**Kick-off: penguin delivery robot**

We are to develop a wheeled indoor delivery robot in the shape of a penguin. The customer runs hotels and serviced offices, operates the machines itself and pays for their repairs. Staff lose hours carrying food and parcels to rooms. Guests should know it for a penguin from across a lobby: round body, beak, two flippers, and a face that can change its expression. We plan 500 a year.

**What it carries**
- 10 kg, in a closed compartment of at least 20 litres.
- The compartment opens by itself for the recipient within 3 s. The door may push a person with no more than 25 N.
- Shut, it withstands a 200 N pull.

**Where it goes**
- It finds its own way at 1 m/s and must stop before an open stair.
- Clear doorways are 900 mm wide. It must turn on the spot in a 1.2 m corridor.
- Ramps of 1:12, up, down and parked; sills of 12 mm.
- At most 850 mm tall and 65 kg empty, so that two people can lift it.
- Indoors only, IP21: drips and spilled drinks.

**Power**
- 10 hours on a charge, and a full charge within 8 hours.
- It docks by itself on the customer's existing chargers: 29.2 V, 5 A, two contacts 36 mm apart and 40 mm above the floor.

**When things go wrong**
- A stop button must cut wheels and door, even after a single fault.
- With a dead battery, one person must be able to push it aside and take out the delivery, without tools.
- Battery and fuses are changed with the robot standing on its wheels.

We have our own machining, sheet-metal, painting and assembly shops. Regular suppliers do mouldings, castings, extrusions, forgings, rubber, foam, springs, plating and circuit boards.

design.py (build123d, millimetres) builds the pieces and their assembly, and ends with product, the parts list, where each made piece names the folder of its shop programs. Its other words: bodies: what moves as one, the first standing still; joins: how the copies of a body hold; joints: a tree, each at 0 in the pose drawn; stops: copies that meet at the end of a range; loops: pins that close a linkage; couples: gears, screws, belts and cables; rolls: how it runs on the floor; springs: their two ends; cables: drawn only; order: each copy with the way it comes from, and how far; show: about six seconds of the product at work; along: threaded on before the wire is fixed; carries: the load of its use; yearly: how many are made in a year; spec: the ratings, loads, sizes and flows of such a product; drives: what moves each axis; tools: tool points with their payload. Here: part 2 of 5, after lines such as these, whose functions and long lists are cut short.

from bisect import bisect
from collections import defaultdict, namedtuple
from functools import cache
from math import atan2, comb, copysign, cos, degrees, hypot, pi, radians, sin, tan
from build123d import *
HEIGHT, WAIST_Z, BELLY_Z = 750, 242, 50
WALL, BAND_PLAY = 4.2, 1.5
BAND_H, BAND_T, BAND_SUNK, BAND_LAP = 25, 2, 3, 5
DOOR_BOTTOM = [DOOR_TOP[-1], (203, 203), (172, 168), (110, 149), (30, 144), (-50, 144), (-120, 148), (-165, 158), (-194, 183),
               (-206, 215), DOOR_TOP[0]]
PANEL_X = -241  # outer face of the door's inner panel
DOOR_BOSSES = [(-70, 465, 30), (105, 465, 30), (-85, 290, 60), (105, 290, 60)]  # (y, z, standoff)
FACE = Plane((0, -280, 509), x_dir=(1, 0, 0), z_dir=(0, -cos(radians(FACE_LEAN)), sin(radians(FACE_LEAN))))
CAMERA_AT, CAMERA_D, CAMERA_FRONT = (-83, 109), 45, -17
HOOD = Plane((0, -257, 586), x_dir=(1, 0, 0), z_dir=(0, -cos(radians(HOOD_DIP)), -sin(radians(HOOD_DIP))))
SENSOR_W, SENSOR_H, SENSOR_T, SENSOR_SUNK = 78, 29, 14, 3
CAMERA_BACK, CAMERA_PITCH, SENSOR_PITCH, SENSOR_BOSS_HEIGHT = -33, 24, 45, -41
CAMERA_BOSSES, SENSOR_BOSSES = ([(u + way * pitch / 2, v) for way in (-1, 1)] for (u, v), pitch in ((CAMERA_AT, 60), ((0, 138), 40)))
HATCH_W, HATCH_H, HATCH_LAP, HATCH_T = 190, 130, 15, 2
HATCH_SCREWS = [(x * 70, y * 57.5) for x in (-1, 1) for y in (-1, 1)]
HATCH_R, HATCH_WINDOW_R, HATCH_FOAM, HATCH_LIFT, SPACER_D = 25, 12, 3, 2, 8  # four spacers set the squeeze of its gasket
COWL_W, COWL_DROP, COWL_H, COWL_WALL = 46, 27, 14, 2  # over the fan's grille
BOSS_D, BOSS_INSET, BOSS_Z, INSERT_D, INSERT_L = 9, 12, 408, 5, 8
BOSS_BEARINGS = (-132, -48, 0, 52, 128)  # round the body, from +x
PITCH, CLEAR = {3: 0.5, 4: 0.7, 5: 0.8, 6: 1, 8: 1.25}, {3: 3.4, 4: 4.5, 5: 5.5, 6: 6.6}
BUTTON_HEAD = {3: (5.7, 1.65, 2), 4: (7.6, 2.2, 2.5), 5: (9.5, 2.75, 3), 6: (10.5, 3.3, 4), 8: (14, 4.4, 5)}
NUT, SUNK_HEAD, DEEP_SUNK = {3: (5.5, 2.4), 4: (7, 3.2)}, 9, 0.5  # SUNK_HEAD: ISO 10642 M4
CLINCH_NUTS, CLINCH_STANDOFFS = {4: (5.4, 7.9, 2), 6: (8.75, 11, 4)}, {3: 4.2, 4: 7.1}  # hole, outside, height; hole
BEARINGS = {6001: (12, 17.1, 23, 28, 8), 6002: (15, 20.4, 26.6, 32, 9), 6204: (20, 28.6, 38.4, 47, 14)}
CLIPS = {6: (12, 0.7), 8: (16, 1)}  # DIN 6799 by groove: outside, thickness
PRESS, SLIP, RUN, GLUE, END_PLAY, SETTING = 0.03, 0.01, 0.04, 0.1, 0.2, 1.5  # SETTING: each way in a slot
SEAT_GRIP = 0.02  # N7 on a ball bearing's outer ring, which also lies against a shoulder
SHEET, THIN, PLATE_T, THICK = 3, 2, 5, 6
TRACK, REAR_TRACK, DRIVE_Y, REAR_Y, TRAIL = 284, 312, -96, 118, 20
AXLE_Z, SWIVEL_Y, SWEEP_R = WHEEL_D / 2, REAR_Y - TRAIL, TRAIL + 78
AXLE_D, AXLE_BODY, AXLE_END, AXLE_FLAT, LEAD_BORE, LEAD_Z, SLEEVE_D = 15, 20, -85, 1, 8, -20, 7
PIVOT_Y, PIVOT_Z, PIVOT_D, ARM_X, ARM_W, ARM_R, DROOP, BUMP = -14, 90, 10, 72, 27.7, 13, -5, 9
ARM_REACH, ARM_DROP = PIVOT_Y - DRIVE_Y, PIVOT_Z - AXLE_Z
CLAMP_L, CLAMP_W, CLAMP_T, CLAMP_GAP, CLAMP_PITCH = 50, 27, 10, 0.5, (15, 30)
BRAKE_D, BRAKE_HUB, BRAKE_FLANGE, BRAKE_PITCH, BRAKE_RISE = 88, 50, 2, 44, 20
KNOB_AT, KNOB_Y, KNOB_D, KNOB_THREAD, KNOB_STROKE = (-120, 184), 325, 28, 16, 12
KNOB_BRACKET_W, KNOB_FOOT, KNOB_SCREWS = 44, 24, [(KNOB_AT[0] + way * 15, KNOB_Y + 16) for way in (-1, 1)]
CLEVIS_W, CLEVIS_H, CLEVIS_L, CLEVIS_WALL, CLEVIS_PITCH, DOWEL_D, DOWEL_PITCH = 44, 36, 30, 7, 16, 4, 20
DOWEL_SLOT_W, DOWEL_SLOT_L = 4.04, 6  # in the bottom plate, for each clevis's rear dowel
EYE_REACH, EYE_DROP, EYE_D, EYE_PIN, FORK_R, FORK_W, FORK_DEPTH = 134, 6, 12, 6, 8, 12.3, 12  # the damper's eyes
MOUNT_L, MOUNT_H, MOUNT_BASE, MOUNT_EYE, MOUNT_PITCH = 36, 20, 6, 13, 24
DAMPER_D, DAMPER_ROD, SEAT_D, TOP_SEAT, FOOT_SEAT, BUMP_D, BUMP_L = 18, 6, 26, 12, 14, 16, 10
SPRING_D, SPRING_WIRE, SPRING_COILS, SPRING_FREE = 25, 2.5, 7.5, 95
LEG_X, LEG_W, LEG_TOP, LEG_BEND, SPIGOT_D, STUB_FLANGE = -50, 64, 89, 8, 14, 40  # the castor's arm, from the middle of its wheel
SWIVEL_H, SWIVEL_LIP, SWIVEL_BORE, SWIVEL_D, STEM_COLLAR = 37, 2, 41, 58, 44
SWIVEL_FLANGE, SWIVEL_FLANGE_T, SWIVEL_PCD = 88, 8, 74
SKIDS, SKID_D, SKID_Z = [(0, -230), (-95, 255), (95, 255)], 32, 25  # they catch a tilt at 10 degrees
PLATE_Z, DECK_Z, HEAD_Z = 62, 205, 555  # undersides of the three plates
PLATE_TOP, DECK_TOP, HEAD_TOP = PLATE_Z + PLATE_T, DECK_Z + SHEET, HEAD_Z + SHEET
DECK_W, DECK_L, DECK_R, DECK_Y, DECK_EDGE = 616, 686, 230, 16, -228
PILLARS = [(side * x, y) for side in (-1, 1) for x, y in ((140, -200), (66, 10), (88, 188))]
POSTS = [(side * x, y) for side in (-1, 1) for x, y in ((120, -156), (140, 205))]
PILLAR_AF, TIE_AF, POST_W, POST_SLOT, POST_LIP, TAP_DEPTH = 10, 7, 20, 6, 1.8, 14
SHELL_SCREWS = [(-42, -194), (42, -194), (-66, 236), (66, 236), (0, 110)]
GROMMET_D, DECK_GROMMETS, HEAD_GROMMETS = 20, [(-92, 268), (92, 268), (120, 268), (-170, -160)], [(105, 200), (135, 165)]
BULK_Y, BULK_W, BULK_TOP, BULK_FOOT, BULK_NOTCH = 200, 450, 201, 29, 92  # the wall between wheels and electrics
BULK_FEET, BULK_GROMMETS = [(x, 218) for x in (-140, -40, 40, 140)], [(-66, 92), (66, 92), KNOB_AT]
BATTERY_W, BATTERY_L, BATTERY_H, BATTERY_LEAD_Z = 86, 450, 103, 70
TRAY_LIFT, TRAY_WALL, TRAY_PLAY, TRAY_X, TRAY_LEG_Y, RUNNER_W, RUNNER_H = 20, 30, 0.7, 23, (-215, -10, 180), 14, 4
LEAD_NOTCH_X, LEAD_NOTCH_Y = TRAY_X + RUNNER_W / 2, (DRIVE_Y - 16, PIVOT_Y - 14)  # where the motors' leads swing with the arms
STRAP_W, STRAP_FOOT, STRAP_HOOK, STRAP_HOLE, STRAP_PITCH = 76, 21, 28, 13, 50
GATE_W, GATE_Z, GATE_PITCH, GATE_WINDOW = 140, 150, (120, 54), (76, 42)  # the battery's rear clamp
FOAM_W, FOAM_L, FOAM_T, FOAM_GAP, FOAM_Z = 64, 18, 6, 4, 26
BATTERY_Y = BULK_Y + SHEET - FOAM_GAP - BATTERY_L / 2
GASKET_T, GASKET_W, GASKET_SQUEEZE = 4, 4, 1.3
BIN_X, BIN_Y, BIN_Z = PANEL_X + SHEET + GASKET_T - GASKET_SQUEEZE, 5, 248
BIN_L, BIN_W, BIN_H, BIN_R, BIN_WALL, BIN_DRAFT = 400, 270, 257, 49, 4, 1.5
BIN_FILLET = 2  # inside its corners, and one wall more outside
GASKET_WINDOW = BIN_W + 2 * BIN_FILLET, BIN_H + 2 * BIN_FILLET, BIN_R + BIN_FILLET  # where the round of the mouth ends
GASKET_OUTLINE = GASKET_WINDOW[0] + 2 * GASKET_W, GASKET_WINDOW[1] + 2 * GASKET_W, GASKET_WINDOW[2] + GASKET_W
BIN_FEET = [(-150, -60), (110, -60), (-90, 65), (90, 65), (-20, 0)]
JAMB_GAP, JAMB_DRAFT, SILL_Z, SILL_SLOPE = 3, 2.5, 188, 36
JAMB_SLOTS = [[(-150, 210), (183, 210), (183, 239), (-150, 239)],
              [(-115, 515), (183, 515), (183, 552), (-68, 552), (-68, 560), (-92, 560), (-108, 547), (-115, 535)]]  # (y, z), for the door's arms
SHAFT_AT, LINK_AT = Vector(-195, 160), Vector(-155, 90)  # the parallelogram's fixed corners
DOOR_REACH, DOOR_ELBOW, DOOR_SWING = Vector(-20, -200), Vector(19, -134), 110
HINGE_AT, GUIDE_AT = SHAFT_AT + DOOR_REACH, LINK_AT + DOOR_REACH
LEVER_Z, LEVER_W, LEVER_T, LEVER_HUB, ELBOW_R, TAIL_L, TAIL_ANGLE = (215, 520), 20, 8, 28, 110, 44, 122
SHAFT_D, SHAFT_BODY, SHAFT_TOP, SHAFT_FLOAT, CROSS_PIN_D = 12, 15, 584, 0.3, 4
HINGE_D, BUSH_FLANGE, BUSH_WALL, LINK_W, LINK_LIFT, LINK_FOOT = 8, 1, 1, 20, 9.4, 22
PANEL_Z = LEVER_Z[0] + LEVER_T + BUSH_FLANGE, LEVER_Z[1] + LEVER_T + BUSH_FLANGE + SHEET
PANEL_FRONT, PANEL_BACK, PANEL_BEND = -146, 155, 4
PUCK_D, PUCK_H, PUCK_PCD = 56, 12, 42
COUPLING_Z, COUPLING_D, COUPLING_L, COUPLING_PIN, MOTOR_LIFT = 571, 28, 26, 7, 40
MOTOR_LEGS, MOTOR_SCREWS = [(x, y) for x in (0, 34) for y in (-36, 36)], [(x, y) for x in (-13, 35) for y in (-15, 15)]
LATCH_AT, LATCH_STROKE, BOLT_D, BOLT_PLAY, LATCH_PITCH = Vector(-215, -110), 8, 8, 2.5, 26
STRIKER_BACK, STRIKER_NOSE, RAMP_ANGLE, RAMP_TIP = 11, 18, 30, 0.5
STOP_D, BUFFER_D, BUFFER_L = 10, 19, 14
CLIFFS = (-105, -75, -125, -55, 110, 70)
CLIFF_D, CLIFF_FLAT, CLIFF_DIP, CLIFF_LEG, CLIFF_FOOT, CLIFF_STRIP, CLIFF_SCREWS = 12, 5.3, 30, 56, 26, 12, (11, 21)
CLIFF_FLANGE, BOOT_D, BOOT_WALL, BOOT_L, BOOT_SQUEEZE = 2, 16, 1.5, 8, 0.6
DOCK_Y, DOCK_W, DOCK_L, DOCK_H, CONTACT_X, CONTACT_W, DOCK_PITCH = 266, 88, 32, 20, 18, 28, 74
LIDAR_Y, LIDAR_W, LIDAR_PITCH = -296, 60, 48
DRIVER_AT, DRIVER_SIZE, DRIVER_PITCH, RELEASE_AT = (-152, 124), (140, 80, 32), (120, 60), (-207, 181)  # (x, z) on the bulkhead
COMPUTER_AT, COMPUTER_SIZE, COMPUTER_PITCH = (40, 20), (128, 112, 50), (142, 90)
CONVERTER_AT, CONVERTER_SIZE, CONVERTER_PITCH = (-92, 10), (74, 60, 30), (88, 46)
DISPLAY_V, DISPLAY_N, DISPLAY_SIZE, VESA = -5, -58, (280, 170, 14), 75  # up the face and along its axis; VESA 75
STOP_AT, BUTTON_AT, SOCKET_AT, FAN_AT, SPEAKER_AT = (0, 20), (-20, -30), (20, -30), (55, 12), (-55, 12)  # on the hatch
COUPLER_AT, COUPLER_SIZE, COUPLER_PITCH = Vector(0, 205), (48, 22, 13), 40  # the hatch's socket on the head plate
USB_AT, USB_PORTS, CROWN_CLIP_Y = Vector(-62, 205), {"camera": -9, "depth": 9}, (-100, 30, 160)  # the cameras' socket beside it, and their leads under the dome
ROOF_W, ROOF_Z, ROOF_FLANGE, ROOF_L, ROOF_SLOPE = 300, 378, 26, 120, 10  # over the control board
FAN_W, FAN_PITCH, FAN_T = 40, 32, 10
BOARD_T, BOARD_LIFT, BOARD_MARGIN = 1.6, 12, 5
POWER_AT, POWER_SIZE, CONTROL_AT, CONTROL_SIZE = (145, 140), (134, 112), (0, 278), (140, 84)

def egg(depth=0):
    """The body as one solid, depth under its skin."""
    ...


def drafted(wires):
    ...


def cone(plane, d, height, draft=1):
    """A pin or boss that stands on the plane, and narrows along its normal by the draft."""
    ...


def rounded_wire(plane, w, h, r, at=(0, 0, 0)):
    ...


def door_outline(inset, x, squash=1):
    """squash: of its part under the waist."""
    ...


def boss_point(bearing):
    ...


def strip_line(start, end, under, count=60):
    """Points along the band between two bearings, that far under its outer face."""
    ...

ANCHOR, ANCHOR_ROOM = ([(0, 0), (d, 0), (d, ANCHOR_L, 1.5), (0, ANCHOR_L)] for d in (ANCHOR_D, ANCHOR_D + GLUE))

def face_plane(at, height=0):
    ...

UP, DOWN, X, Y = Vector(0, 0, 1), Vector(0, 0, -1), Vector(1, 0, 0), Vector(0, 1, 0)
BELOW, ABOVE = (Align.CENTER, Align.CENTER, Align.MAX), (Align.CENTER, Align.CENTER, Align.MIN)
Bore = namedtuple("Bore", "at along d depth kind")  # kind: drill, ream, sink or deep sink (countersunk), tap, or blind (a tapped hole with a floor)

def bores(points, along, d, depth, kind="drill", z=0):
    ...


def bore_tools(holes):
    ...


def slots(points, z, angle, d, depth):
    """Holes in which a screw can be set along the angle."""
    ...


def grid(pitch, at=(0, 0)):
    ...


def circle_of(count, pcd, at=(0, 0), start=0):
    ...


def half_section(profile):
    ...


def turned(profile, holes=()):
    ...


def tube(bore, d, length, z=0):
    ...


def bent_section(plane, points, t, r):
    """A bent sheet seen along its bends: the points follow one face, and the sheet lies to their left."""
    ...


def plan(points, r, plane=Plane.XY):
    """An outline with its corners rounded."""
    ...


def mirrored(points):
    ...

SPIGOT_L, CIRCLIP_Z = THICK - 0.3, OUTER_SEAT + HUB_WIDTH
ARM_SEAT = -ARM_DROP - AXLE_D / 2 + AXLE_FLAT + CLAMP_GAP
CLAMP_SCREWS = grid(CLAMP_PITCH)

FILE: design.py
BRAKE_SCREWS, CHEEK = [(-BRAKE_RISE, way * BRAKE_PITCH / 2) for way in (-1, 1)], (ARM_W - FORK_W) / 2  # BRAKE_SCREWS: seen from the wheel


def fork_holes(y, z):
    """For a shoulder screw: one cheek is reamed, and the other is tapped."""
    return bores([(ARM_W / 2, y)], -X, EYE_PIN, CHEEK, "ream", z) + bores([(-ARM_W / 2, y)], X, 5, CHEEK, "tap", z)


def damper_length(angle):
    """From eye to eye, with the arm swung up by the angle."""
    return (Vector(EYE_REACH, DECK_Z - MOUNT_EYE - PIVOT_Z) - Vector(EYE_REACH, -EYE_DROP).rotate(Axis.Z, angle)).length


ARM_HOLES = (bores(grid(CLAMP_PITCH, (0, ARM_REACH)), UP, 6, TAP_DEPTH + 2, "blind", ARM_SEAT) + fork_holes(EYE_REACH, -EYE_DROP)
             + bores([(ARM_W / 2, ARM_REACH + y) for _, y in BRAKE_SCREWS], -X, CLEAR[4], ARM_W, z=BRAKE_RISE - ARM_DROP))
CLEVIS_HOLES = (bores([(side * CLEVIS_PITCH / 2, 0) for side in (-1, 1)], UP, 6, CLEVIS_WALL, "tap")
                + bores([(0, way * DOWEL_PITCH / 2) for way in (-1, 1)], UP, DOWEL_D, CLEVIS_WALL, "ream")
                + bores([X * (CLEVIS_W / 2)], -X, PIVOT_D, CLEVIS_W, "ream", PIVOT_Z - PLATE_TOP))
MOUNT_HOLES = bores([(0, way * MOUNT_PITCH / 2) for way in (-1, 1)], DOWN, 5, MOUNT_BASE, "tap") + fork_holes(0, -MOUNT_EYE)
PILLAR_L, DAMPER_L, EYE_Z, BUMP_Z = DECK_Z - PLATE_TOP, damper_length(0), PIVOT_Z - EYE_DROP, FOOT_SEAT + 3
SPRING_FITTED, BUMP_STROKE, DROOP_STROKE = DAMPER_L - TOP_SEAT - FOOT_SEAT, DAMPER_L - damper_length(BUMP), damper_length(DROOP) - DAMPER_L


def clip_end(d, z, groove):
    """A pin's end from z on, with the groove of its DIN 6799 clip."""
    lip = z + CLIPS[groove][1] + 0.05
    return [(d, z), (groove, z), (groove, lip), (d, lip), (d, lip + 2, 0.5), (0, lip + 2)]


PIVOT_PIN = [(0, -2.5), (15, -2.5, 0.5), (15, 0), (PIVOT_D - RUN, 0), *clip_end(PIVOT_D - RUN, CLEVIS_W + END_PLAY, 8)]


def arm_outline():
    """Seen from the side: the pivot's eye, the axle's seat and the low tail for the damper."""
    start, end, tip, top = ARM_REACH - CLAMP_L / 2, ARM_REACH + CLAMP_L / 2, EYE_REACH + FORK_R, FORK_R - EYE_DROP
    with BuildSketch(Plane.YZ) as outline:
        Polygon((0, -ARM_R), (start - 14, -ARM_R), (start, ARM_SEAT), (end, ARM_SEAT), (tip, 2 - FORK_R - EYE_DROP), (tip, top), (end + 9, top), (end + 3, ARM_R),
                (0, ARM_R), align=None)
        fillet([v for v in outline.vertices() if min(abs(v.X - x) for x in (start - 14, end + 9, tip)) < 0.01], 6)
        Circle(ARM_R)
        with Locations((ARM_REACH, -ARM_DROP - 10)):
            SlotCenterToCenter(20, AXLE_D + RUN, rotation=90, mode=Mode.SUBTRACT)
    return outline.sketch


@cache
def make_suspension_arm():
    with BuildPart() as arm:
        extrude(arm_outline(), ARM_W / 2, both=True)
        Cylinder(PIVOT_D / 2 + BUSH_WALL, ARM_W, rotation=(0, 90, 0), mode=Mode.SUBTRACT)
        with BuildSketch():
            with Locations((0, EYE_REACH + FORK_DEPTH)):
                RectangleRounded(FORK_W, 4 * FORK_DEPTH, 5)
        extrude(amount=2 * ARM_R, both=True, mode=Mode.SUBTRACT)
        add(bore_tools(ARM_HOLES), mode=Mode.SUBTRACT)
    return arm.part


CLAMP_HOLES = bores(CLAMP_SCREWS, UP, CLEAR[6], CLAMP_T)


@cache
def make_axle_clamp():
    """Bears on the axle's flat; its four screws are tightened to 4 N m."""
    with BuildPart() as clamp:
        Box(CLAMP_W, CLAMP_L, CLAMP_T, align=ABOVE)
        add(bore_tools(CLAMP_HOLES), mode=Mode.SUBTRACT)
    return clamp.part


@cache
def make_clevis():
    """Two dowels set the wheel straight."""
    with BuildPart() as clevis:
        Box(CLEVIS_W, CLEVIS_L, CLEVIS_H, align=ABOVE)
        with Locations(UP * CLEVIS_WALL):
            Box(CLEVIS_W - 2 * CLEVIS_WALL, CLEVIS_L, CLEVIS_H, align=ABOVE, mode=Mode.SUBTRACT)
        add(bore_tools(CLEVIS_HOLES), mode=Mode.SUBTRACT)
    return clevis.part


@cache
def make_pivot_pin():
    return turned(PIVOT_PIN)


def end_taps(m, length, depth=TAP_DEPTH):
    return bores([(0, 0)], UP, m, depth, "blind") + bores([(0, 0)], DOWN, m, depth, "blind", length)


@cache
def make_damper_mount():
    with BuildPart() as mount:
        Box(ARM_W, MOUNT_L, MOUNT_H, align=BELOW)
        with Locations(DOWN * MOUNT_BASE):
            Box(FORK_W, MOUNT_L, MOUNT_H, align=BELOW, mode=Mode.SUBTRACT)
        add(bore_tools(MOUNT_HOLES), mode=Mode.SUBTRACT)
    return mount.part


@cache
def make_spring():
    return turned(tube(SPRING_D - 2 * SPRING_WIRE, SPRING_D, SPRING_FITTED))


@cache
def make_bump_stop():
    return turned(tube(DAMPER_ROD + GLUE, BUMP_D, BUMP_L))


SKID = [(0, SKID_Z), (SKID_D, SKID_Z, 8), (SKID_D, PLATE_Z, 0.5), (0, PLATE_Z)]
SKID_HOLES = bores([(0, 0)], DOWN, 6, 18, "blind", PLATE_Z)


@cache
def make_skid():
    return turned(SKID, SKID_HOLES)


STEM_D, SWIVEL_SEAT, SWIVEL_WIDTH = BEARINGS[6204][0], BEARINGS[6204][3] - SEAT_GRIP, BEARINGS[6204][4]
LEG_HOLES = (bores([(LEG_X - THICK, side * TRAIL) for side in (-1, 1)], X, SPIGOT_D, THICK, "ream") + bores([(0, 0)], DOWN, STEM_D, THICK, "ream", LEG_TOP))
STEM_SEAT = DECK_Z - SWIVEL_H + SWIVEL_LIP - AXLE_Z - LEG_TOP  # the lower bearing, above the arm
STEM_TOP = DECK_Z - AXLE_Z - LEG_TOP - END_PLAY
STEM = [(0, -SPIGOT_L), (STEM_D + PRESS, -SPIGOT_L, 0.5), (STEM_D + PRESS, 0), (STEM_COLLAR, 0), (STEM_COLLAR, 3, 0.5), (STEM_D + 6, 3), (STEM_D + 6, STEM_SEAT),
        (STEM_D - SLIP, STEM_SEAT), (STEM_D - SLIP, STEM_TOP, 0.5), (0, STEM_TOP)]
STEM_HOLES = bores([(0, 0)], UP, 8, 12, "blind", -SPIGOT_L) + bores([(0, 0)], DOWN, 8, 12, "blind", STEM_TOP)
SWIVEL_SPACER_L, SWIVEL_FLOOR = SWIVEL_H - SWIVEL_LIP - 2 * SWIVEL_WIDTH, SWIVEL_LIP - SWIVEL_H - END_PLAY
SWIVEL_HOUSING = [(SWIVEL_BORE, -SWIVEL_H), (SWIVEL_D, -SWIVEL_H, 1), (SWIVEL_D, -SWIVEL_FLANGE_T), (SWIVEL_FLANGE, -SWIVEL_FLANGE_T, 0.5),
                  (SWIVEL_FLANGE, 0, 0.5), (SWIVEL_SEAT, 0, 0.5), (SWIVEL_SEAT, SWIVEL_FLOOR), (SWIVEL_BORE, SWIVEL_FLOOR)]
SWIVEL_HOLES = bores(circle_of(4, SWIVEL_PCD), DOWN, 6, SWIVEL_FLANGE_T, "tap")


@cache
def make_castor_arm():
    """With a hole for each hand, it serves on both sides."""
    wide, low = TRAIL + STUB_FLANGE / 2, -STUB_FLANGE / 2 - 1
    with BuildPart() as arm:
        extrude(bent_section(Plane.XZ, [(LEG_X, low - 1), (LEG_X, LEG_TOP - THICK), (STEM_COLLAR / 2 + 6, LEG_TOP - THICK)], THICK, LEG_BEND), wide + 1, both=True)
        extrude(plan(mirrored([(wide, low), (wide, 15), (LEG_W / 2, LEG_TOP - 30), (LEG_W / 2, LEG_TOP + 30)]), 15, Plane.YZ), 80, both=True, mode=Mode.INTERSECT)
        fillet(arm.edges().filter_by(Axis.Z).group_by(Axis.X)[-1], 24)
        add(bore_tools(LEG_HOLES), mode=Mode.SUBTRACT)
    return arm.part


@cache
def make_castor_stem():
    return turned(STEM, STEM_HOLES)


@cache
def make_swivel_housing():
    """Two 6204 bearings lie between its lip and the deck."""
    return turned(SWIVEL_HOUSING, SWIVEL_HOLES)


def spacer_profile(bore, length):
    return [(bore + 0.2, 0), (bore + 5, 0, 0.3), (bore + 5, length, 0.3), (bore + 0.2, length)]


@cache
def make_swivel_spacer():
    return turned(spacer_profile(STEM_D, SWIVEL_SPACER_L))


# ================================================================ frame
def board_holes(size, at=(0, 0)):
    return grid([side - 2 * BOARD_MARGIN for side in size], at)


def opened(at, reach):
    """A point of the door's arm when the door is open."""
    return at + reach.rotate(Axis.Z, -DOOR_SWING)


def on_bulkhead(at, out=0):
    """The point (x, z), that far behind the bulkhead's dry face."""
    return Vector(at[0], BULK_Y + SHEET + out, at[1])


def cliff_place(bearing):
    """The heel of a cliff sensor's bracket on the deck; the sensor looks along its y."""
    behind_band, on_band = (strip_line(bearing, bearing, under, 1)[0] for under in (BAND_T, 0))
    way, setback = (on_band - behind_band).normalized(), CLIFF_LEG * sin(radians(CLIFF_DIP)) + (CLIFF_FLANGE + BOOT_L) * cos(radians(CLIFF_DIP))
    return Plane(behind_band - way * setback + UP * DECK_TOP, way.cross(UP), UP)


SWIVELS = [Vector(side * REAR_TRACK / 2, SWIVEL_Y) for side in (-1, 1)]
CLEVIS_SCREWS = [(side * ARM_X + way * CLEVIS_PITCH / 2, PIVOT_Y) for side in (-1, 1) for way in (-1, 1)]
DOWELS = [(side * ARM_X, PIVOT_Y + way * DOWEL_PITCH / 2) for side in (-1, 1) for way in (-1, 1)]
FRONT_DOWELS, REAR_DOWELS = DOWELS[::2], DOWELS[1::2]
MOUNT_SCREWS = [(side * ARM_X, PIVOT_Y - EYE_REACH + way * MOUNT_PITCH / 2) for side in (-1, 1) for way in (-1, 1)]
STRAP_Y, TRAY_TOP = BATTERY_Y - BATTERY_L / 2 - FOAM_GAP, PLATE_TOP + TRAY_LIFT
STRAP_SCREWS, HOOK_Z = [(side * STRAP_PITCH / 2, STRAP_Y - STRAP_HOLE) for side in (-1, 1)], TRAY_TOP + RUNNER_H + BATTERY_H + FOAM_GAP
TRAY_LEGS, LIDAR_SCREWS = [(side * TRAY_X, y) for side in (-1, 1) for y in TRAY_LEG_Y], grid((LIDAR_PITCH,) * 2, (0, LIDAR_Y))
GATE_SCREWS, DRIVER_SCREWS, POWER_STANDOFFS = ([(at.X, at.Y) for at in points] for points in
                                               (grid(GATE_PITCH, (0, GATE_Z)), grid(DRIVER_PITCH, DRIVER_AT), board_holes(POWER_SIZE, POWER_AT)))
DOCK_SCREWS, CONTACTS = ([Vector(side * x, DOCK_Y) for side in (-1, 1)] for x in (DOCK_PITCH / 2, CONTACT_X))
SWIVEL_SCREWS = [point for at in SWIVELS for point in circle_of(4, SWIVEL_PCD, at)]
PUCK_SCREWS, LATCH_SCREWS = circle_of(3, PUCK_PCD, SHAFT_AT), [LATCH_AT + Y * (way * LATCH_PITCH / 2) for way in (-1, 1)]
TIES = [Vector(boss_point(bearing).X, boss_point(bearing).Y) for bearing in BOSS_BEARINGS]
CLIFF_PLACES = [cliff_place(bearing) for bearing in CLIFFS]
CLIFF_FEET = [place.from_local_coords((0, -y, -DECK_TOP)) for place in CLIFF_PLACES for y in CLIFF_SCREWS]
TAIL_WAY, FOREARM = X.rotate(Axis.Z, TAIL_ANGLE), (DOOR_REACH - DOOR_ELBOW).normalized()
MAGNETS = {"shut": DOOR_ELBOW + FOREARM * 24, "open": TAIL_WAY * (TAIL_L - 3)}  # in the door's arm
SHUT_STOP_AT = SHAFT_AT + DOOR_ELBOW + FOREARM * 48 + UP.cross(FOREARM) * ((LEVER_W + STOP_D) / 2)
BUFFER_AT = opened(SHAFT_AT, TAIL_WAY * (TAIL_L - 1) + TAIL_WAY.cross(UP) * ((LEVER_W + BUFFER_D) / 2))
PLATE_HOLES = bores(SHELL_SCREWS, UP, 5, PLATE_T, "tap") + bores(FRONT_DOWELS, UP, DOWEL_D, PLATE_T, "ream") + bores(TRAY_LEGS + DOCK_SCREWS, UP, CLEAR[4], PLATE_T)
DECK_HOLES = bores(board_holes(CONTROL_SIZE, CONTROL_AT), UP, CLINCH_STANDOFFS[3], SHEET) + bores(CLIFF_FEET, UP, 3, SHEET, "tap") + bores(KNOB_SCREWS, UP, 4, SHEET, "tap")
BULK_HOLES = bores(map(on_bulkhead, POWER_STANDOFFS), -Y, CLINCH_STANDOFFS[3], SHEET)
TIE_L, POST_L = BOSS_Z - DECK_TOP, HEAD_Z - DECK_TOP


def cut_holes(*patterns):
    """The round holes that a laser cuts in a flat plate, as (points, diameter)."""
    return bore_tools([bore for points, d in patterns for bore in bores(points, UP, d, THICK + 2, z=-1)])


@cache
def make_bottom_plate():
    """Its waist leaves room for the arms, the brakes and the motors' leads. A reamed hole places each clevis, and a milled slot sets it straight."""
    shelf, front, rear = ARM_X + CLEVIS_W / 2 + 2, DRIVE_Y - 82, PIVOT_Y - CLEVIS_L / 2 - 7
    edge = [(50, -246), (158, -210), (158, front), (50, front), (50, DRIVE_Y - 36), (LEAD_NOTCH_X, LEAD_NOTCH_Y[0]), (LEAD_NOTCH_X, rear), (50, rear),
            (shelf, rear), (shelf, SWIVEL_Y), (165, SWIVEL_Y), (165, 232), (111, 272), (50, DOCK_Y + DOCK_L / 2)]
    with BuildPart() as plate:
        with BuildSketch() as outline:
            Polygon(*mirrored(edge), align=None)
            with Locations(SWIVELS):
                Circle(SWEEP_R, mode=Mode.SUBTRACT)
            fillet(outline.vertices(), 5)
        extrude(amount=PLATE_T)
        add(cut_holes((PILLARS + CLEVIS_SCREWS + SKIDS + BULK_FEET, CLEAR[6]), (CONTACTS, 18)) + bore_tools(PLATE_HOLES), mode=Mode.SUBTRACT)
        with BuildSketch():
            with Locations(REAR_DOWELS):
                SlotOverall(DOWEL_SLOT_L, DOWEL_SLOT_W, rotation=90)
        extrude(amount=PLATE_T, mode=Mode.SUBTRACT)
    return plate.part


@cache
def make_deck():
    """It ends behind the door's jamb. In its slots the bin is set against the shut door."""
    with BuildPart() as deck:
        with BuildSketch() as outline:
            with Locations((0, DECK_Y)):
                RectangleRounded(DECK_W, DECK_L, DECK_R)
            split(bisect_by=Plane.YZ.offset(DECK_EDGE))
            fillet(outline.vertices().group_by(Axis.X)[0], 10)
        extrude(amount=SHEET)
        add(cut_holes((PILLARS + SWIVEL_SCREWS + [BUFFER_AT, SHUT_STOP_AT], CLEAR[6]), (POSTS + MOUNT_SCREWS, CLEAR[5]), (TIES + PUCK_SCREWS + LATCH_SCREWS, CLEAR[4]),
                      (LIDAR_SCREWS, CLEAR[3]), (SWIVELS, SWIVEL_BORE), ([SHAFT_AT], PUCK_LIP), ([LATCH_AT], BOLT_D + 2), (DECK_GROMMETS, GROMMET_D))
            + bore_tools(DECK_HOLES), mode=Mode.SUBTRACT)
        add(slots(BIN_FEET, 0, 0, CLEAR[4], SHEET), mode=Mode.SUBTRACT)
    return deck.part


@cache
def make_bulkhead():
    """Keeps the wheels' spray off the power board and the wheel driver; the battery passes through its notch."""
    notch, half, foot, hem = BULK_NOTCH / 2, BULK_W / 2, 165, PLATE_TOP + 13
    edge = [(notch, TRAY_TOP - 1), (notch, BULK_TOP), (half, BULK_TOP), (half, hem), (foot, hem), (foot, PLATE_TOP - 20)]
    with BuildPart() as wall:
        extrude(bent_section(Plane.YZ, [(BULK_Y, BULK_TOP + 1), (BULK_Y, PLATE_TOP), (BULK_Y + BULK_FOOT, PLATE_TOP)], SHEET, PANEL_BEND), half + 1, both=True)
        extrude(plan(mirrored(edge), 4, Plane.XZ), 2 * BULK_Y, both=True, mode=Mode.INTERSECT)
        fillet(wall.edges().filter_by(Axis.Z).group_by(Axis.Y)[-1], 5)
        for points, d in ((BULK_GROMMETS, GROMMET_D), (GATE_SCREWS, CLINCH_NUTS[6][0]), (DRIVER_SCREWS, CLEAR[4]), ([RELEASE_AT], 8.4)):
            add(bore_tools(bores(map(on_bulkhead, points), -Y, d, SHEET)), mode=Mode.SUBTRACT)
        add(bore_tools(BULK_HOLES + bores(BULK_FEET, UP, CLINCH_NUTS[6][0], SHEET, z=PLATE_TOP)), mode=Mode.SUBTRACT)
    return wall.part


def hexagon_bar(af, length, holes):
    with BuildPart() as bar:
        with BuildSketch():
            RegularPolygon(af / 2, 6, major_radius=False)
        extrude(amount=length)
        add(bore_tools(holes), mode=Mode.SUBTRACT)
    return bar.part


@cache
def make_pillar():
    return hexagon_bar(PILLAR_AF, PILLAR_L, end_taps(6, PILLAR_L))


@cache
def make_shell_tie():
    """Draws the upper shell down to the deck."""
    return hexagon_bar(TIE_AF, TIE_L, end_taps(4, TIE_L, 10))


def post_outline():
    """20 x 20 aluminium profile with 6 mm slots."""
    half, slot = POST_W / 2, POST_SLOT / 2
    flank = [(half, -half), (half, -slot), (half - POST_LIP, -slot), (half - POST_LIP, -5.5), (6.6, -5.5), (3.9, -2.8)]
    side = flank + [(x, -y) for x, y in reversed(flank[1:])]
    return [point for x_way, y_way in ((1, 0), (0, 1), (-1, 0), (0, -1)) for point in ((x * x_way - y * y_way, x * y_way + y * x_way) for x, y in side)]


POST_HOLES = bores([(0, 0)], UP, 5, TAP_DEPTH + 2, "tap") + bores([(0, 0)], DOWN, 5, TAP_DEPTH + 2, "tap", POST_L)


@cache
def make_post():
    with BuildPart() as post:
        with BuildSketch():
            Polygon(*post_outline(), align=None)
            Circle((5 - PITCH[5]) / 2, mode=Mode.SUBTRACT)
        extrude(amount=POST_L)
        add(bore_tools(POST_HOLES), mode=Mode.SUBTRACT)
    return post.part


DISPLAY_SEAT = Plane(FACE.from_local_coords((0, DISPLAY_V, DISPLAY_N)) - UP * HEAD_Z, FACE.x_dir, FACE.z_dir)
MOTOR_STANDOFFS = [SHAFT_AT + leg for leg in MOTOR_LEGS]

COMPUTER_SCREWS, CONVERTER_SCREWS = grid(COMPUTER_PITCH, COMPUTER_AT), grid(CONVERTER_PITCH, CONVERTER_AT)
COUPLER_SCREWS = [X * (way * COUPLER_PITCH / 2) for way in (-1, 1)]
SOCKET_SCREWS = [socket + at for socket in (COUPLER_AT, USB_AT) for at in COUPLER_SCREWS]


@cache
def make_head_plate():
    """Its front folds down behind the face and carries the display."""
    seat, slope, rear, tongue = DISPLAY_SEAT.origin, DISPLAY_SEAT.y_dir, 225, 70
    foot, ridge = seat - slope * (VESA / 2 + 15), seat + slope * ((SHEET - seat.Z) / slope.Z)
    edge = [(tongue, -300), (tongue, -176), (155, -176), (155, rear), (-200, rear), (-228, 205), (-228, 110), (-155, 40), (-155, -176), (-tongue, -176),
            (-tongue, -300)]
    with BuildPart() as plate:
        extrude(bent_section(Plane.YZ, [(rear, SHEET), (ridge.Y, SHEET), (foot.Y, foot.Z)], SHEET, PANEL_BEND), 240, both=True)
        extrude(plan(edge, 5), 150, both=True, mode=Mode.INTERSECT)
        add(cut_holes((POSTS + [LINK_AT], CLEAR[5]), (PUCK_SCREWS + MOTOR_STANDOFFS, CLEAR[4]), ([SHAFT_AT], PUCK_LIP),
                      (HEAD_GROMMETS, GROMMET_D), (COMPUTER_SCREWS + CONVERTER_SCREWS, CLINCH_NUTS[4][0]), (SOCKET_SCREWS, CLEAR[3])), mode=Mode.SUBTRACT)
        with Locations(DISPLAY_SEAT):
            with GridLocations(VESA, VESA, 2, 2):
                Hole(CLEAR[4] / 2, SHEET + 1)
    return plate.part


TRAY_END, RUNNER_START = BULK_Y - 3, STRAP_Y + 10
RUNNER_HOLES = bores([(0, y) for y in TRAY_LEG_Y], DOWN, CLEAR[4], RUNNER_H, "deep sink", RUNNER_H)


@cache
def make_battery_tray():
    """With the service cover and the clamp off, the battery is drawn out backward by its handle. Its waist lets the motors' leads swing."""
    half, front, (waist_front, waist_rear) = BATTERY_W / 2 + TRAY_PLAY + THIN, STRAP_Y - STRAP_FOOT, LEAD_NOTCH_Y
    edge = [(STRAP_W / 2, front), (STRAP_W / 2, waist_front - 10), (LEAD_NOTCH_X, waist_front), (LEAD_NOTCH_X, waist_rear), (half + 20, waist_rear), (half + 20, TRAY_END + 20)]
    with BuildPart() as tray:
        extrude(bent_section(Plane.XZ.offset(-TRAY_END), [(-half, TRAY_WALL), (-half, 0), (half, 0), (half, TRAY_WALL)], THIN, THIN), TRAY_END - front + 1, dir=-Y)
        extrude(plan(mirrored(edge), 5), TRAY_WALL + 1, both=True, mode=Mode.INTERSECT)
        fillet(tray.edges().filter_by(Axis.X).group_by(Axis.Z)[-1], 5)
        add(cut_holes((TRAY_LEGS, CLINCH_STANDOFFS[4]), (STRAP_SCREWS, CLINCH_NUTS[6][0])), mode=Mode.SUBTRACT)
    return tray.part


@cache
def make_battery_runner():
    """The battery slides on two of these with about 20 N; the rear end is bevelled to lead it on."""
    with BuildPart() as runner:
        with BuildSketch(Plane.YZ):
            Polygon((RUNNER_START, 0), (TRAY_END, 0), (TRAY_END - RUNNER_H, RUNNER_H), (RUNNER_START, RUNNER_H), align=None)
        extrude(amount=RUNNER_W / 2, both=True)
        add(bore_tools(RUNNER_HOLES), mode=Mode.SUBTRACT)
    return runner.part


@cache
def make_battery_strap():
    """Hooks over the battery's front end."""
    top = HOOK_Z - TRAY_TOP
    with BuildPart() as strap:
        extrude(bent_section(Plane.YZ, [(-STRAP_HOOK, top), (0, top), (0, 0), (STRAP_FOOT, 0)], THIN, THIN), STRAP_W / 2, both=True)
        ends = strap.edges().filter_by(Axis.Z).group_by(Axis.Y)
        fillet(ends[0] + ends[-1], 5)
        add(cut_holes(([(side * STRAP_PITCH / 2, STRAP_HOLE) for side in (-1, 1)], CLEAR[6])), mode=Mode.SUBTRACT)
    return strap.part


@cache
def make_battery_clamp():
    """Shuts the bulkhead's notch, and hooks over the battery's rear end; the window passes its handle and its socket."""
    y, low, high = BULK_Y + SHEET, GATE_Z - GATE_PITCH[1] / 2 - 18, GATE_Z + GATE_PITCH[1] / 2 + 10
    edge = [(GATE_W / 2, low), (GATE_W / 2, high), (STRAP_W / 2, high), (STRAP_W / 2, HOOK_Z + 20)]
    with BuildPart() as clamp:
        extrude(bent_section(Plane.YZ, [(y - STRAP_HOOK, HOOK_Z), (y, HOOK_Z), (y, low - 1)], THIN, THIN), GATE_W / 2 + 1, both=True)
        extrude(plan(mirrored(edge), 4, Plane.XZ), 2 * y, both=True, mode=Mode.INTERSECT)
        fillet(clamp.edges().filter_by(Axis.Z).group_by(Axis.Y)[0], 5)
        add(bore_tools(bores(map(on_bulkhead, GATE_SCREWS), Y, CLEAR[6], THIN)), mode=Mode.SUBTRACT)
        with BuildSketch(Plane(on_bulkhead((0, GATE_Z)), X, Y)):
            RectangleRounded(*GATE_WINDOW, 5)
        extrude(amount=THIN, mode=Mode.SUBTRACT)
    return clamp.part


KNOB_SEAT = Plane((KNOB_AT[0], KNOB_Y, KNOB_AT[1]), X, Y)


@cache
def make_knob_bracket():
    """Hangs under the deck, and holds the brakes' knob in the hole of the service cover."""
    back, low = KNOB_Y - SHEET, KNOB_AT[1] - KNOB_THREAD
    with BuildPart() as bracket:
        extrude(bent_section(Plane.YZ.offset(KNOB_AT[0]), [(KNOB_Y + KNOB_FOOT, DECK_Z), (back, DECK_Z), (back, low)], SHEET, SHEET), KNOB_BRACKET_W / 2, both=True)
        fillet(bracket.edges().filter_by(Axis.Z).group_by(Axis.Y)[-1] + bracket.edges().filter_by(Axis.Y).group_by(Axis.Z)[0], 5)
        add(bore_tools(bores([KNOB_SEAT.origin], -Y, KNOB_THREAD + 0.3, SHEET) + bores(KNOB_SCREWS, DOWN, CLEAR[4], SHEET, z=DECK_Z)), mode=Mode.SUBTRACT)
    return bracket.part


ROOF_Y = POSTS[-1][1] + POST_W / 2
ROOF_SCREWS = [Vector(side * POSTS[-1][0], ROOF_Y, ROOF_Z + ROOF_FLANGE - 9) for side in (-1, 1)]


@cache
def make_drip_roof():
    """Hangs on the rear posts under the hatch, and sheds what gets in there behind the control board."""
    eaves = ROOF_Y + ROOF_L
    with BuildPart() as roof:
        extrude(bent_section(Plane.YZ, [(ROOF_Y, ROOF_Z + ROOF_FLANGE), (ROOF_Y, ROOF_Z), (eaves, ROOF_Z - ROOF_L * tan(radians(ROOF_SLOPE)))], THIN, THIN), ROOF_W / 2, both=True)
        fillet([edge for edge in roof.edges() if edge.length < 2 * THIN and edge.center().Y > eaves - 1], 30)
        fillet(roof.edges().filter_by(Axis.Y).group_by(Axis.Z)[-1], 4)
        add(bore_tools(bores(ROOF_SCREWS, Y, CLEAR[4], THIN)), mode=Mode.SUBTRACT)
    return roof.part


@cache
def make_strap_pad():
    """Foam, squeezed by a third: it takes up the battery's tolerance."""
    with BuildPart() as pad:
        with BuildSketch():
            RectangleRounded(FOAM_W, FOAM_L, 3)
        extrude(amount=FOAM_T)
    return pad.part


BIN_MOUTH = Plane((BIN_X, BIN_Y, BIN_Z + BIN_H / 2), Y, X)
BIN_END = Plane(BIN_MOUTH.origin + X * BIN_L, Y, X.rotate(Axis.Y, BIN_DRAFT))
BIN_HOLES = bores(BIN_FEET, DOWN, CLEAR[4], BIN_WALL, "sink", BIN_Z + BIN_WALL)


def bin_taper(wall, start):
    """The floor is level, so the roof takes the draft of both; the end is square to the taper."""
    def outline(depth):
        draft = depth * tan(radians(BIN_DRAFT))
        return rounded_wire(BIN_MOUTH, BIN_W - 2 * (wall + draft), BIN_H - 2 * (wall + draft), BIN_R - wall, (0, -draft, depth))
    taper = drafted([outline(start), outline(BIN_L + 10)]).split(BIN_END.offset(-wall), Keep.BOTTOM)
    return taper.fillet(20 - wall, taper.faces().sort_by(Axis.X)[-1].edges())


def jamb_taper(wall):
    """The door's outline, from outside the skin to the bin's mouth, where it rounds into its back; its sill slopes down and out."""
    def outline(out, grown):
        sill = SILL_Z - out * tan(radians(SILL_SLOPE))
        return door_outline(-grown - out * tan(radians(JAMB_DRAFT)), BIN_X - out, (WAIST_Z - sill) / (WAIST_Z - min(z for _, z in DOOR_BOTTOM)))
    r = BIN_FILLET + wall
    corner = [outline(BIN_FILLET - r * sin(radians(a)), r * cos(radians(a)) - BIN_FILLET) for a in range(0, 91, 18)]
    return drafted([outline(100, wall), corner[0]]) + Solid.make_loft(corner)


def bin_and_jamb(bin_wall, jamb_wall):
    """Both tapers as one, rounded where the bin leaves the back of the jamb."""
    both = bin_taper(bin_wall, jamb_wall - 1) + jamb_taper(jamb_wall)
    back = next(face for face in both.faces() if face.inner_wires())
    return both.fillet(BIN_FILLET + bin_wall, back.inner_wires()[0].edges())


@cache
def bin_outside():
    return bin_and_jamb(0, BIN_WALL) & egg(WALL + JAMB_GAP)


@cache
def bin_room():
    """The hollows of bin and jamb, and the slots that the door's arms swing through."""
    with BuildPart() as room:
        add(bin_and_jamb(BIN_WALL, 0))
        for points in JAMB_SLOTS:
            extrude(plan(points, 3, Plane.YZ.offset(BIN_X - 1)), BIN_WALL + 2, dir=X, taper=3)
    return room.part


@cache
def make_bin():
    """One moulding with the jamb, which lines the doorway out to the shells."""
    with BuildPart() as tub:
        add(bin_outside())
        add([bin_room(), *bore_tools(BIN_HOLES)], mode=Mode.SUBTRACT)
    return tub.part


@cache
def make_bin_gasket():
    """Soft open-cell foam, 2 kPa as squeezed: it takes 8 N of the 15 that the door shuts with, and the shut stop takes the rest."""
    with BuildPart() as gasket:
        with BuildSketch():
            RectangleRounded(*GASKET_OUTLINE)
            RectangleRounded(*GASKET_WINDOW, mode=Mode.SUBTRACT)
        extrude(amount=GASKET_T)
    return gasket.part


# ================================================================ door gear
PUCK_SEAT, PUCK_DEPTH = BEARINGS[6001][3] - SEAT_GRIP, BEARINGS[6001][4]
PUCK_LIP, SHAFT_FOOT = 24, DECK_Z - PUCK_DEPTH + END_PLAY
PUCK = [(PUCK_SEAT, 0, 0.5), (PUCK_D, 0, 0.5), (PUCK_D, PUCK_H, 1), (PUCK_LIP, PUCK_H), (PUCK_LIP, PUCK_DEPTH), (PUCK_SEAT, PUCK_DEPTH)]
PUCK_HOLES = bores(circle_of(3, PUCK_PCD), UP, 4, PUCK_H, "tap")
SHAFT_L, SHAFT_STEPS = SHAFT_TOP - SHAFT_FOOT, (LEVER_Z[0] + LEVER_T - SHAFT_FOOT, LEVER_Z[1] - SHAFT_FOOT)
SHAFT = [(0, 0), (SHAFT_D - SLIP, 0, 0.5), (SHAFT_D - SLIP, SHAFT_STEPS[0]), (SHAFT_BODY, SHAFT_STEPS[0]), (SHAFT_BODY, SHAFT_STEPS[1]),
         (SHAFT_D - SLIP, SHAFT_STEPS[1]), (SHAFT_D - SLIP, SHAFT_L, 0.5), (0, SHAFT_L)]
CROSS_PIN_Z = [LEVER_Z[0] + LEVER_T / 2, LEVER_Z[1] + LEVER_T / 2, COUPLING_Z + COUPLING_PIN]
SHAFT_HOLES = bores([(SHAFT_D / 2, 0, z - SHAFT_FOOT) for z in CROSS_PIN_Z], -X, CROSS_PIN_D, SHAFT_D, "ream")
SHAFT_TAP = Bore(Vector(), UP, 6, 10, "blind")  # its screw clamps bearing, spacer and lower arm against the shoulder
LOWER_SPACER_L, UPPER_SPACER_L = LEVER_Z[0] - DECK_Z, HEAD_TOP - LEVER_Z[1] - LEVER_T - SHAFT_FLOAT
TOP_SPACER_L = COUPLING_Z - HEAD_TOP - PUCK_DEPTH - SHAFT_FLOAT
LEVER_HOLES = (bores([(0, 0)], UP, SHAFT_D, LEVER_T, "ream") + bores([DOOR_REACH], UP, HINGE_D, LEVER_T, "ream") + bores(MAGNETS.values(), UP, 6.1, LEVER_T)
               + bores([(LEVER_HUB / 2, 0)], -X, CROSS_PIN_D, LEVER_HUB, "ream", LEVER_T / 2))
JOURNAL_L = BUSH_FLANGE + SHEET + END_PLAY
HINGE_PIN = [(0, -1.5), (11, -1.5, 0.3), (11, 0), (HINGE_D + PRESS, 0), (HINGE_D + PRESS, LEVER_T - 0.5), (HINGE_D - RUN, LEVER_T),
             *clip_end(HINGE_D - RUN, LEVER_T + JOURNAL_L, 6)]
LINK_PIN = [(0, 0), (LINK_FOOT, 0, 0.3), (LINK_FOOT, LINK_LIFT, 0.5), (HINGE_D - RUN, LINK_LIFT), *clip_end(HINGE_D - RUN, LINK_LIFT + JOURNAL_L, 6)]
LINK_PIN_HOLES = bores([(0, 0)], UP, 5, 6.5, "blind")
BUSH_SEAT = HINGE_D + 2 * BUSH_WALL
LINK_HOLES = bores([(0, 0), DOOR_REACH], UP, BUSH_SEAT, SHEET, "ream")
PANEL_HOLES = bores([HINGE_AT], UP, BUSH_SEAT, SHEET, "ream", PANEL_Z[0]) + bores([HINGE_AT], DOWN, BUSH_SEAT, SHEET, "ream", PANEL_Z[1])
STRIKER_HOLES = bores([point - LATCH_AT for point in LATCH_SCREWS], UP, 4, THICK, "tap")
BUFFER_HOLES = bores([(0, 0)], UP, 6, BUFFER_L, "tap")


@cache
def make_bearing_puck():
    """Holds a 6001 bearing against the deck or the head plate."""
    return turned(PUCK, PUCK_HOLES)


@cache
def make_door_shaft():
    return turned(SHAFT, [*SHAFT_HOLES, SHAFT_TAP])


@cache
def make_lower_spacer():
    return turned(spacer_profile(SHAFT_D, LOWER_SPACER_L))


@cache
def make_upper_spacer():
    return turned(spacer_profile(SHAFT_D, UPPER_SPACER_L))


@cache
def make_top_spacer():
    return turned(spacer_profile(SHAFT_D, TOP_SPACER_L))


@cache
def make_door_arm():
    """With the door open, its wide elbow passes between the shell's edge and the link pin's screw, and its tail meets the buffer behind the jamb."""
    with BuildPart() as arm:
        with BuildSketch():
            with BuildLine():
                FilletPolyline((0, 0), DOOR_ELBOW, DOOR_REACH, radius=ELBOW_R)
                offset(amount=LEVER_W / 2)
            make_face()
            Circle(LEVER_HUB / 2)
            SlotCenterPoint(TAIL_WAY * (TAIL_L / 2), TAIL_WAY * TAIL_L, LEVER_W)
        extrude(amount=LEVER_T, dir=UP)
        add(bore_tools(LEVER_HOLES), mode=Mode.SUBTRACT)
    return arm.part


@cache
def make_hinge_pin():
    return turned(HINGE_PIN)


@cache
def make_link_pin():
    return turned(LINK_PIN, LINK_PIN_HOLES)


@cache
def make_guide_link():
    """Keeps the door parallel to the flank."""
    with BuildPart() as link:
        with BuildSketch():
            SlotCenterPoint(DOOR_REACH / 2, DOOR_REACH, LINK_W)
        extrude(amount=SHEET, dir=UP)
        add(bore_tools(LINK_HOLES), mode=Mode.SUBTRACT)
    return link.part


@cache
def make_door_panel():
    """Shuts the bin; its flanges lie on the two arms."""
    low, high = PANEL_Z
    guide, latch, narrow, shoulder = GUIDE_AT.X + 15, LATCH_AT.X + STRIKER_NOSE, -218, -110
    tail = [(latch, HINGE_AT.Y + 20), (narrow, PANEL_BACK), (PANEL_X - 20, PANEL_BACK)]
    lower = [(PANEL_X - 20, PANEL_FRONT), (latch, PANEL_FRONT), *tail]
    upper = [(PANEL_X - 20, shoulder), (narrow, shoulder), (GUIDE_AT.X - 5, GUIDE_AT.Y - 14), (guide, GUIDE_AT.Y - 14), (guide, GUIDE_AT.Y + 15), *tail]
    web = [(PANEL_FRONT, low - 20), (PANEL_BACK, low - 20), (PANEL_BACK, high + 20), (shoulder, high + 20), (shoulder, high - 16), (PANEL_FRONT, 470)]
    with BuildPart() as outlines:
        for points, plane, way in ((web, Plane.YZ.offset(PANEL_X), X), (lower, Plane.XY.offset(low), UP), (upper, Plane.XY.offset(high), DOWN)):
            extrude(plan(points, 8, plane), 10, dir=way, both=True)
    with BuildPart() as panel:
        section = bent_section(Plane.XZ.offset(-PANEL_BACK), [(guide, high), (PANEL_X, high), (PANEL_X, low), (latch, low)], SHEET, PANEL_BEND)
        extrude(section, PANEL_BACK - PANEL_FRONT, dir=-Y)
        add(outlines.part, mode=Mode.INTERSECT)
        add(bore_tools(PANEL_HOLES + bores([GUIDE_AT], DOWN, CLEAR[5], SHEET, z=high)
                       + bores([(PANEL_X, y, z) for y, z, _ in DOOR_BOSSES], X, CLEAR[4], SHEET)), mode=Mode.SUBTRACT)
        add(slots(LATCH_SCREWS, low, 0, CLEAR[4], SHEET), mode=Mode.SUBTRACT)
    return panel.part


@cache
def striker_blank():
    with BuildPart() as blank:
        with BuildSketch():
            with Locations(((STRIKER_NOSE - STRIKER_BACK) / 2, 0)):
                RectangleRounded(STRIKER_NOSE + STRIKER_BACK, LATCH_PITCH + 14, 4)
            Circle((BOLT_D + BOLT_PLAY) / 2, mode=Mode.SUBTRACT)
        extrude(amount=THICK)
        add(bore_tools(STRIKER_HOLES), mode=Mode.SUBTRACT)
    return blank.part


@cache
def make_striker():
    """Set in the panel's slots so that the bolt stands free in its hole with the door on the shut stop. Its ramp lets the door be pushed shut."""
    with BuildPart() as striker:
        add(striker_blank())
        split(bisect_by=Plane((STRIKER_NOSE, 0, THICK - RAMP_TIP), Y, UP.rotate(Axis.Y, -RAMP_ANGLE)))
    return striker.part


@cache
def make_stop_post():
    """One is the door's shut stop; the other, in its buffer, takes a hand's push on the open door."""
    return turned(tube(0, STOP_D, BUFFER_L), BUFFER_HOLES)


@cache
def make_door_buffer():
    return turned(tube(STOP_D + GLUE, BUFFER_D, BUFFER_L))


@cache
def make_motor_plate():
    with BuildPart() as plate:
        with BuildSketch():
            with Locations((11, 0)):
                RectangleRounded(64, 88, 8)
        extrude(amount=SHEET)
        add(cut_holes((MOTOR_LEGS + MOTOR_SCREWS, CLEAR[4]), ([(0, 0)], 13.4)), mode=Mode.SUBTRACT)
    return plate.part


# ================================================================ seats of the electrics
DOCK_HOLES = (bores([at - Y * DOCK_Y for at in DOCK_SCREWS], DOWN, 4, 12, "blind", DOCK_H) + bores([at - Y * DOCK_Y for at in CONTACTS], UP, CLEAR[4], DOCK_H))
CONTACT_HOLES = bores([(0, 0)], DOWN, 4, THIN)
CAMERA_BARREL, CAMERA_BORE, CAMERA_L = 28, 31, 17  # the ring stands clear of the lens
CAMERA_RING = [(CAMERA_BORE, -CAMERA_L, 0.5), (CAMERA_D, -CAMERA_L, 0.5), (CAMERA_D, 0, 0.8), (CAMERA_D - 4, 0), (CAMERA_D - 5, -1.5), (CAMERA_BORE + 4, -2),
               (CAMERA_BORE + 3, -3.5), (CAMERA_BORE, -4)]
CAMERA_SEAT, SENSOR_SEAT = face_plane(CAMERA_AT, CAMERA_FRONT + CAMERA_BACK), HOOD.offset(-SENSOR_SUNK - SENSOR_T)
CAMERA_SCREWS, SENSOR_SCREWS = ([Vector(way * pitch / 2, y) for way in (-1, 1)] for pitch, y in ((CAMERA_PITCH, 0), (SENSOR_PITCH, 4)))
CLIFF_LEAN = UP.rotate(Axis.X, -CLIFF_DIP)
CLIFF_SEAT = Plane(CLIFF_LEAN * CLIFF_LEG, X, X.cross(CLIFF_LEAN))  # its z looks back along the sensor
ANCHOR_HOLES = bores([(0, 0)], UP, 5, 8, "blind")
FAN_SCREWS = grid((FAN_PITCH,) * 2, FAN_AT)


@cache
def make_dock_block():
    """Keeps the two charging contacts off the steel."""
    with BuildPart() as block:
        Box(DOCK_W, DOCK_L, DOCK_H, align=ABOVE)
        fillet(block.edges().filter_by(Axis.X), THIN)
        add(bore_tools(DOCK_HOLES), mode=Mode.SUBTRACT)
    return block.part


@cache
def make_dock_contact():
    with BuildPart() as contact:
        extrude(bent_section(Plane.YZ, [(DOCK_L / 2, 12), (DOCK_L / 2, 0), (THIN - DOCK_L / 2, 0)], THIN, THIN), CONTACT_W / 2, both=True)
        add(bore_tools(CONTACT_HOLES), mode=Mode.SUBTRACT)
    return contact.part


@cache
def make_camera_ring():
    return turned(CAMERA_RING)


@cache
def make_flipper_anchor():
    """Bonded into the foam from the side of the shell."""
    return turned(ANCHOR, ANCHOR_HOLES)


@cache
def make_cliff_bracket():
    """Its leg is narrow where it crosses the scanner's plane, and the flat in its hole clocks the sensor."""
    eye = CLIFF_D / 2 + 5
    tip = CLIFF_LEAN * (CLIFF_LEG + eye + 1)
    with BuildPart() as bracket:
        extrude(bent_section(Plane.YZ, [(-CLIFF_FOOT, 0), (0, 0), (tip.Y, tip.Z)], THIN, THIN), eye + 1, both=True)
        with BuildSketch(CLIFF_SEAT):
            Rectangle(CLIFF_STRIP, 2 * CLIFF_LEG, align=(Align.CENTER, Align.MAX))
            Circle(eye)
            with BuildSketch(mode=Mode.SUBTRACT):
                Circle(CLIFF_D / 2 + 0.15)
                split(bisect_by=Plane.YZ.offset(CLIFF_FLAT + 0.15), keep=Keep.BOTTOM)
        extrude(amount=2 * CLIFF_FOOT, both=True, mode=Mode.INTERSECT)
        fillet(bracket.edges().filter_by(Axis.Z).group_by(Axis.Y)[0], 3)
        add(bore_tools(bores([(0, -y) for y in CLIFF_SCREWS], UP, CLEAR[3], THIN)), mode=Mode.SUBTRACT)
    return bracket.part


BOOT_END = Plane(DOWN * BOOT_L, X, DOWN.rotate(Axis.X, CLIFF_DIP))  # the band's inner face, seen from the sensor's flange


def boot_bores():
    """One for the emitter and one for the receiver."""
    with BuildSketch() as halves:
        Circle(BOOT_D / 2 - BOOT_WALL)
        Rectangle(BOOT_WALL, BOOT_D, mode=Mode.SUBTRACT)
    return halves.sketch


@cache
def boot_outside():
    """Its end is cut to lie on the band, and bevelled below, where the band comes up past it."""
    end = BOOT_END.offset(BOOT_SQUEEZE)
    with BuildPart() as boot:
        Cylinder(BOOT_D / 2, 2 * BOOT_L, align=BELOW)
        split(bisect_by=end, keep=Keep.BOTTOM)
        split(bisect_by=Plane(end.from_local_coords((0, 6.5)), X, DOWN), keep=Keep.BOTTOM)
    return boot.part


@cache
def make_cliff_boot():
    """Shuts the sensor's light path up to the band, with a wall between emitter and receiver, so that the band's dust and scuffs give no echo."""
    with BuildPart() as boot:
        add(boot_outside())
        extrude(boot_bores(), -2 * BOOT_L, mode=Mode.SUBTRACT)
    return boot.part


def side_view(points):
    return [(point.Y, point.Z) for point in points]


@cache
def make_camera_bracket():
    """Holds the camera on two bosses of the face cover."""
    holes = [Vector(at) - CAMERA_AT for at in CAMERA_BOSSES]
    with BuildPart() as bracket:
        with BuildSketch():
            RectangleRounded(2 * holes[1].X + 14, 24, 7)
        extrude(amount=THIN)
        add(cut_holes((holes, CLEAR[4]), (CAMERA_SCREWS, CLEAR[3]), ([(0, 0)], 12)), mode=Mode.SUBTRACT)
    return bracket.part


SENSOR_FOOT = face_plane((0, SENSOR_BOSSES[0][1]), SENSOR_BOSS_HEIGHT - SHEET)


@cache
def make_depth_bracket():
    """Reaches from two bosses of the face cover through its window, and holds the depth sensor clear of its hood; both draw out backward."""
    top, heel = (SENSOR_SEAT.from_local_coords((0, y)) for y in (12, -12))
    knee = heel + HOOD.z_dir * ((SENSOR_FOOT.origin - heel).dot(FACE.z_dir) / HOOD.z_dir.dot(FACE.z_dir))
    with BuildPart() as bracket:
        extrude(bent_section(Plane.YZ, side_view([top, heel, knee, SENSOR_FOOT.from_local_coords((0, 7))]), SHEET, SHEET), SENSOR_PITCH / 2 + 6.5, both=True)
        add(bore_tools(bores(map(SENSOR_SEAT.from_local_coords, SENSOR_SCREWS), -HOOD.z_dir, CLEAR[3], SHEET)
                       + bores([SENSOR_FOOT.from_local_coords((u, 0)) for u, _ in SENSOR_BOSSES], FACE.z_dir, CLEAR[4], SHEET)), mode=Mode.SUBTRACT)
    return bracket.part


def grille(at, rings, pitch):
    return [Vector(at), *(point for k in range(1, rings + 1) for point in circle_of(6 * k, 2 * k * pitch, at))]


@cache
def make_hatch():
    """Holes for a 22 mm stop button, a 19 mm push button and a GX16 socket; grilles for fan and speaker."""
    with BuildPart() as hatch:
        with BuildSketch():
            RectangleRounded(HATCH_W, HATCH_H, HATCH_R)
        extrude(amount=HATCH_T)
        add(cut_holes((HATCH_SCREWS, CLEAR[4]), (FAN_SCREWS, CLEAR[3]), ([STOP_AT], 22.3), ([BUTTON_AT], 19.2), ([SOCKET_AT], 16.2),
                      (grille(FAN_AT, 2, 7.5), 5.4), (grille(SPEAKER_AT, 2, 6.5), 4)), mode=Mode.SUBTRACT)
    return hatch.part


HATCH_WINDOW = HATCH_W - 2 * HATCH_LAP, HATCH_H - 2 * HATCH_LAP, HATCH_WINDOW_R


@cache
def make_hatch_gasket():
    """Closed-cell foam, squeezed by a third."""
    with BuildPart() as gasket:
        with BuildSketch():
            RectangleRounded(HATCH_W, HATCH_H, HATCH_R)
            RectangleRounded(*HATCH_WINDOW, mode=Mode.SUBTRACT)
            with Locations(HATCH_SCREWS):
                Circle(SPACER_D / 2, mode=Mode.SUBTRACT)
        extrude(amount=HATCH_FOAM)
    return gasket.part


def cowl_box(wall):
    """A drafted box about the fan's axis, which runs on downward."""
    with BuildPart() as box:
        with BuildSketch():
            with Locations((0, -COWL_W / 2)):
                RectangleRounded(COWL_W - 2 * wall, 2 * (COWL_W - wall), 6 - wall)
        extrude(amount=COWL_H - wall, taper=1)
        fillet(box.edges().group_by(Axis.Z)[-1], 3 - wall)
    return box.part


@cache
def cowl_outside():
    return cowl_box(0).split(Plane(Y * -COWL_DROP, X, Y.rotate(Axis.X, -3)))


@cache
def make_fan_cowl():
    """Open only downward, so that spray and spills run past the grille; the fan's screws pass through its pillars, and its rim is bedded in sealant."""
    screws = [Plane(at) for at in grid((FAN_PITCH,) * 2)]
    with BuildPart() as cowl:
        add(cowl_outside())
        add(cowl_box(COWL_WALL), mode=Mode.SUBTRACT)
        add([cone(at, 6, COWL_H - 1, -0.5) for at in screws])
        add([cone(at, CLEAR[3] + 0.2, COWL_H, 0.5) for at in screws], mode=Mode.SUBTRACT)
    return cowl.part


def bare_board(size):
    with BuildPart() as board:
        with BuildSketch():
            RectangleRounded(*size, 3)
            with Locations(board_holes(size)):
                Circle(1.6, mode=Mode.SUBTRACT)
        extrude(amount=BOARD_T)
    return board.part


@cache
def make_power_board():
    return bare_board(POWER_SIZE)


@cache
def make_control_board():
    return bare_board(CONTROL_SIZE)


# ================================================================ bought parts
def screw(head, m, length, key, socket):
    """head: its profile from the bearing face to the top."""
    with BuildPart() as piece:
        revolve(half_section([(0, -length), (m, -length, 0.12 * m), *head, (0, head[-1][1])]), Axis.Z)
        with BuildSketch(Plane.XY.offset(head[-1][1])):
            RegularPolygon(key / 2, 6, major_radius=False)
        extrude(amount=-socket, mode=Mode.SUBTRACT)
    return piece.part


@cache
def make_button_screw(m, length):
    d, h, key = BUTTON_HEAD[m]
    return screw([(m, 0), (d, 0), (d, 0.15 * h), (0.85 * d, 0.55 * h), (0.5 * d, h)], m, length, key, 0.55 * h)


@cache
def make_cap_screw():
    return screw([(6, 0), (10, 0), (10, 6, 0.5)], 6, 25, 5, 3.3)


@cache
def make_sunk_screw():
    return screw([(4, (4 - SUNK_HEAD) / 2), (SUNK_HEAD, 0)], 4, 12, 2.5, 1.5)


@cache
def make_shoulder_screw():
    return screw([(5, -22.4), (3.9, -22.4), (3.9, -20), (EYE_PIN - RUN, -20), (EYE_PIN - RUN, 0), (10, 0), (10, 4.5, 0.4)], 5, 29.5, 3, 2.4)


@cache
def make_dowel():
    return turned([(0, 0), (DOWEL_D, 0, 0.4), (DOWEL_D, 12, 0.4), (0, 12)])
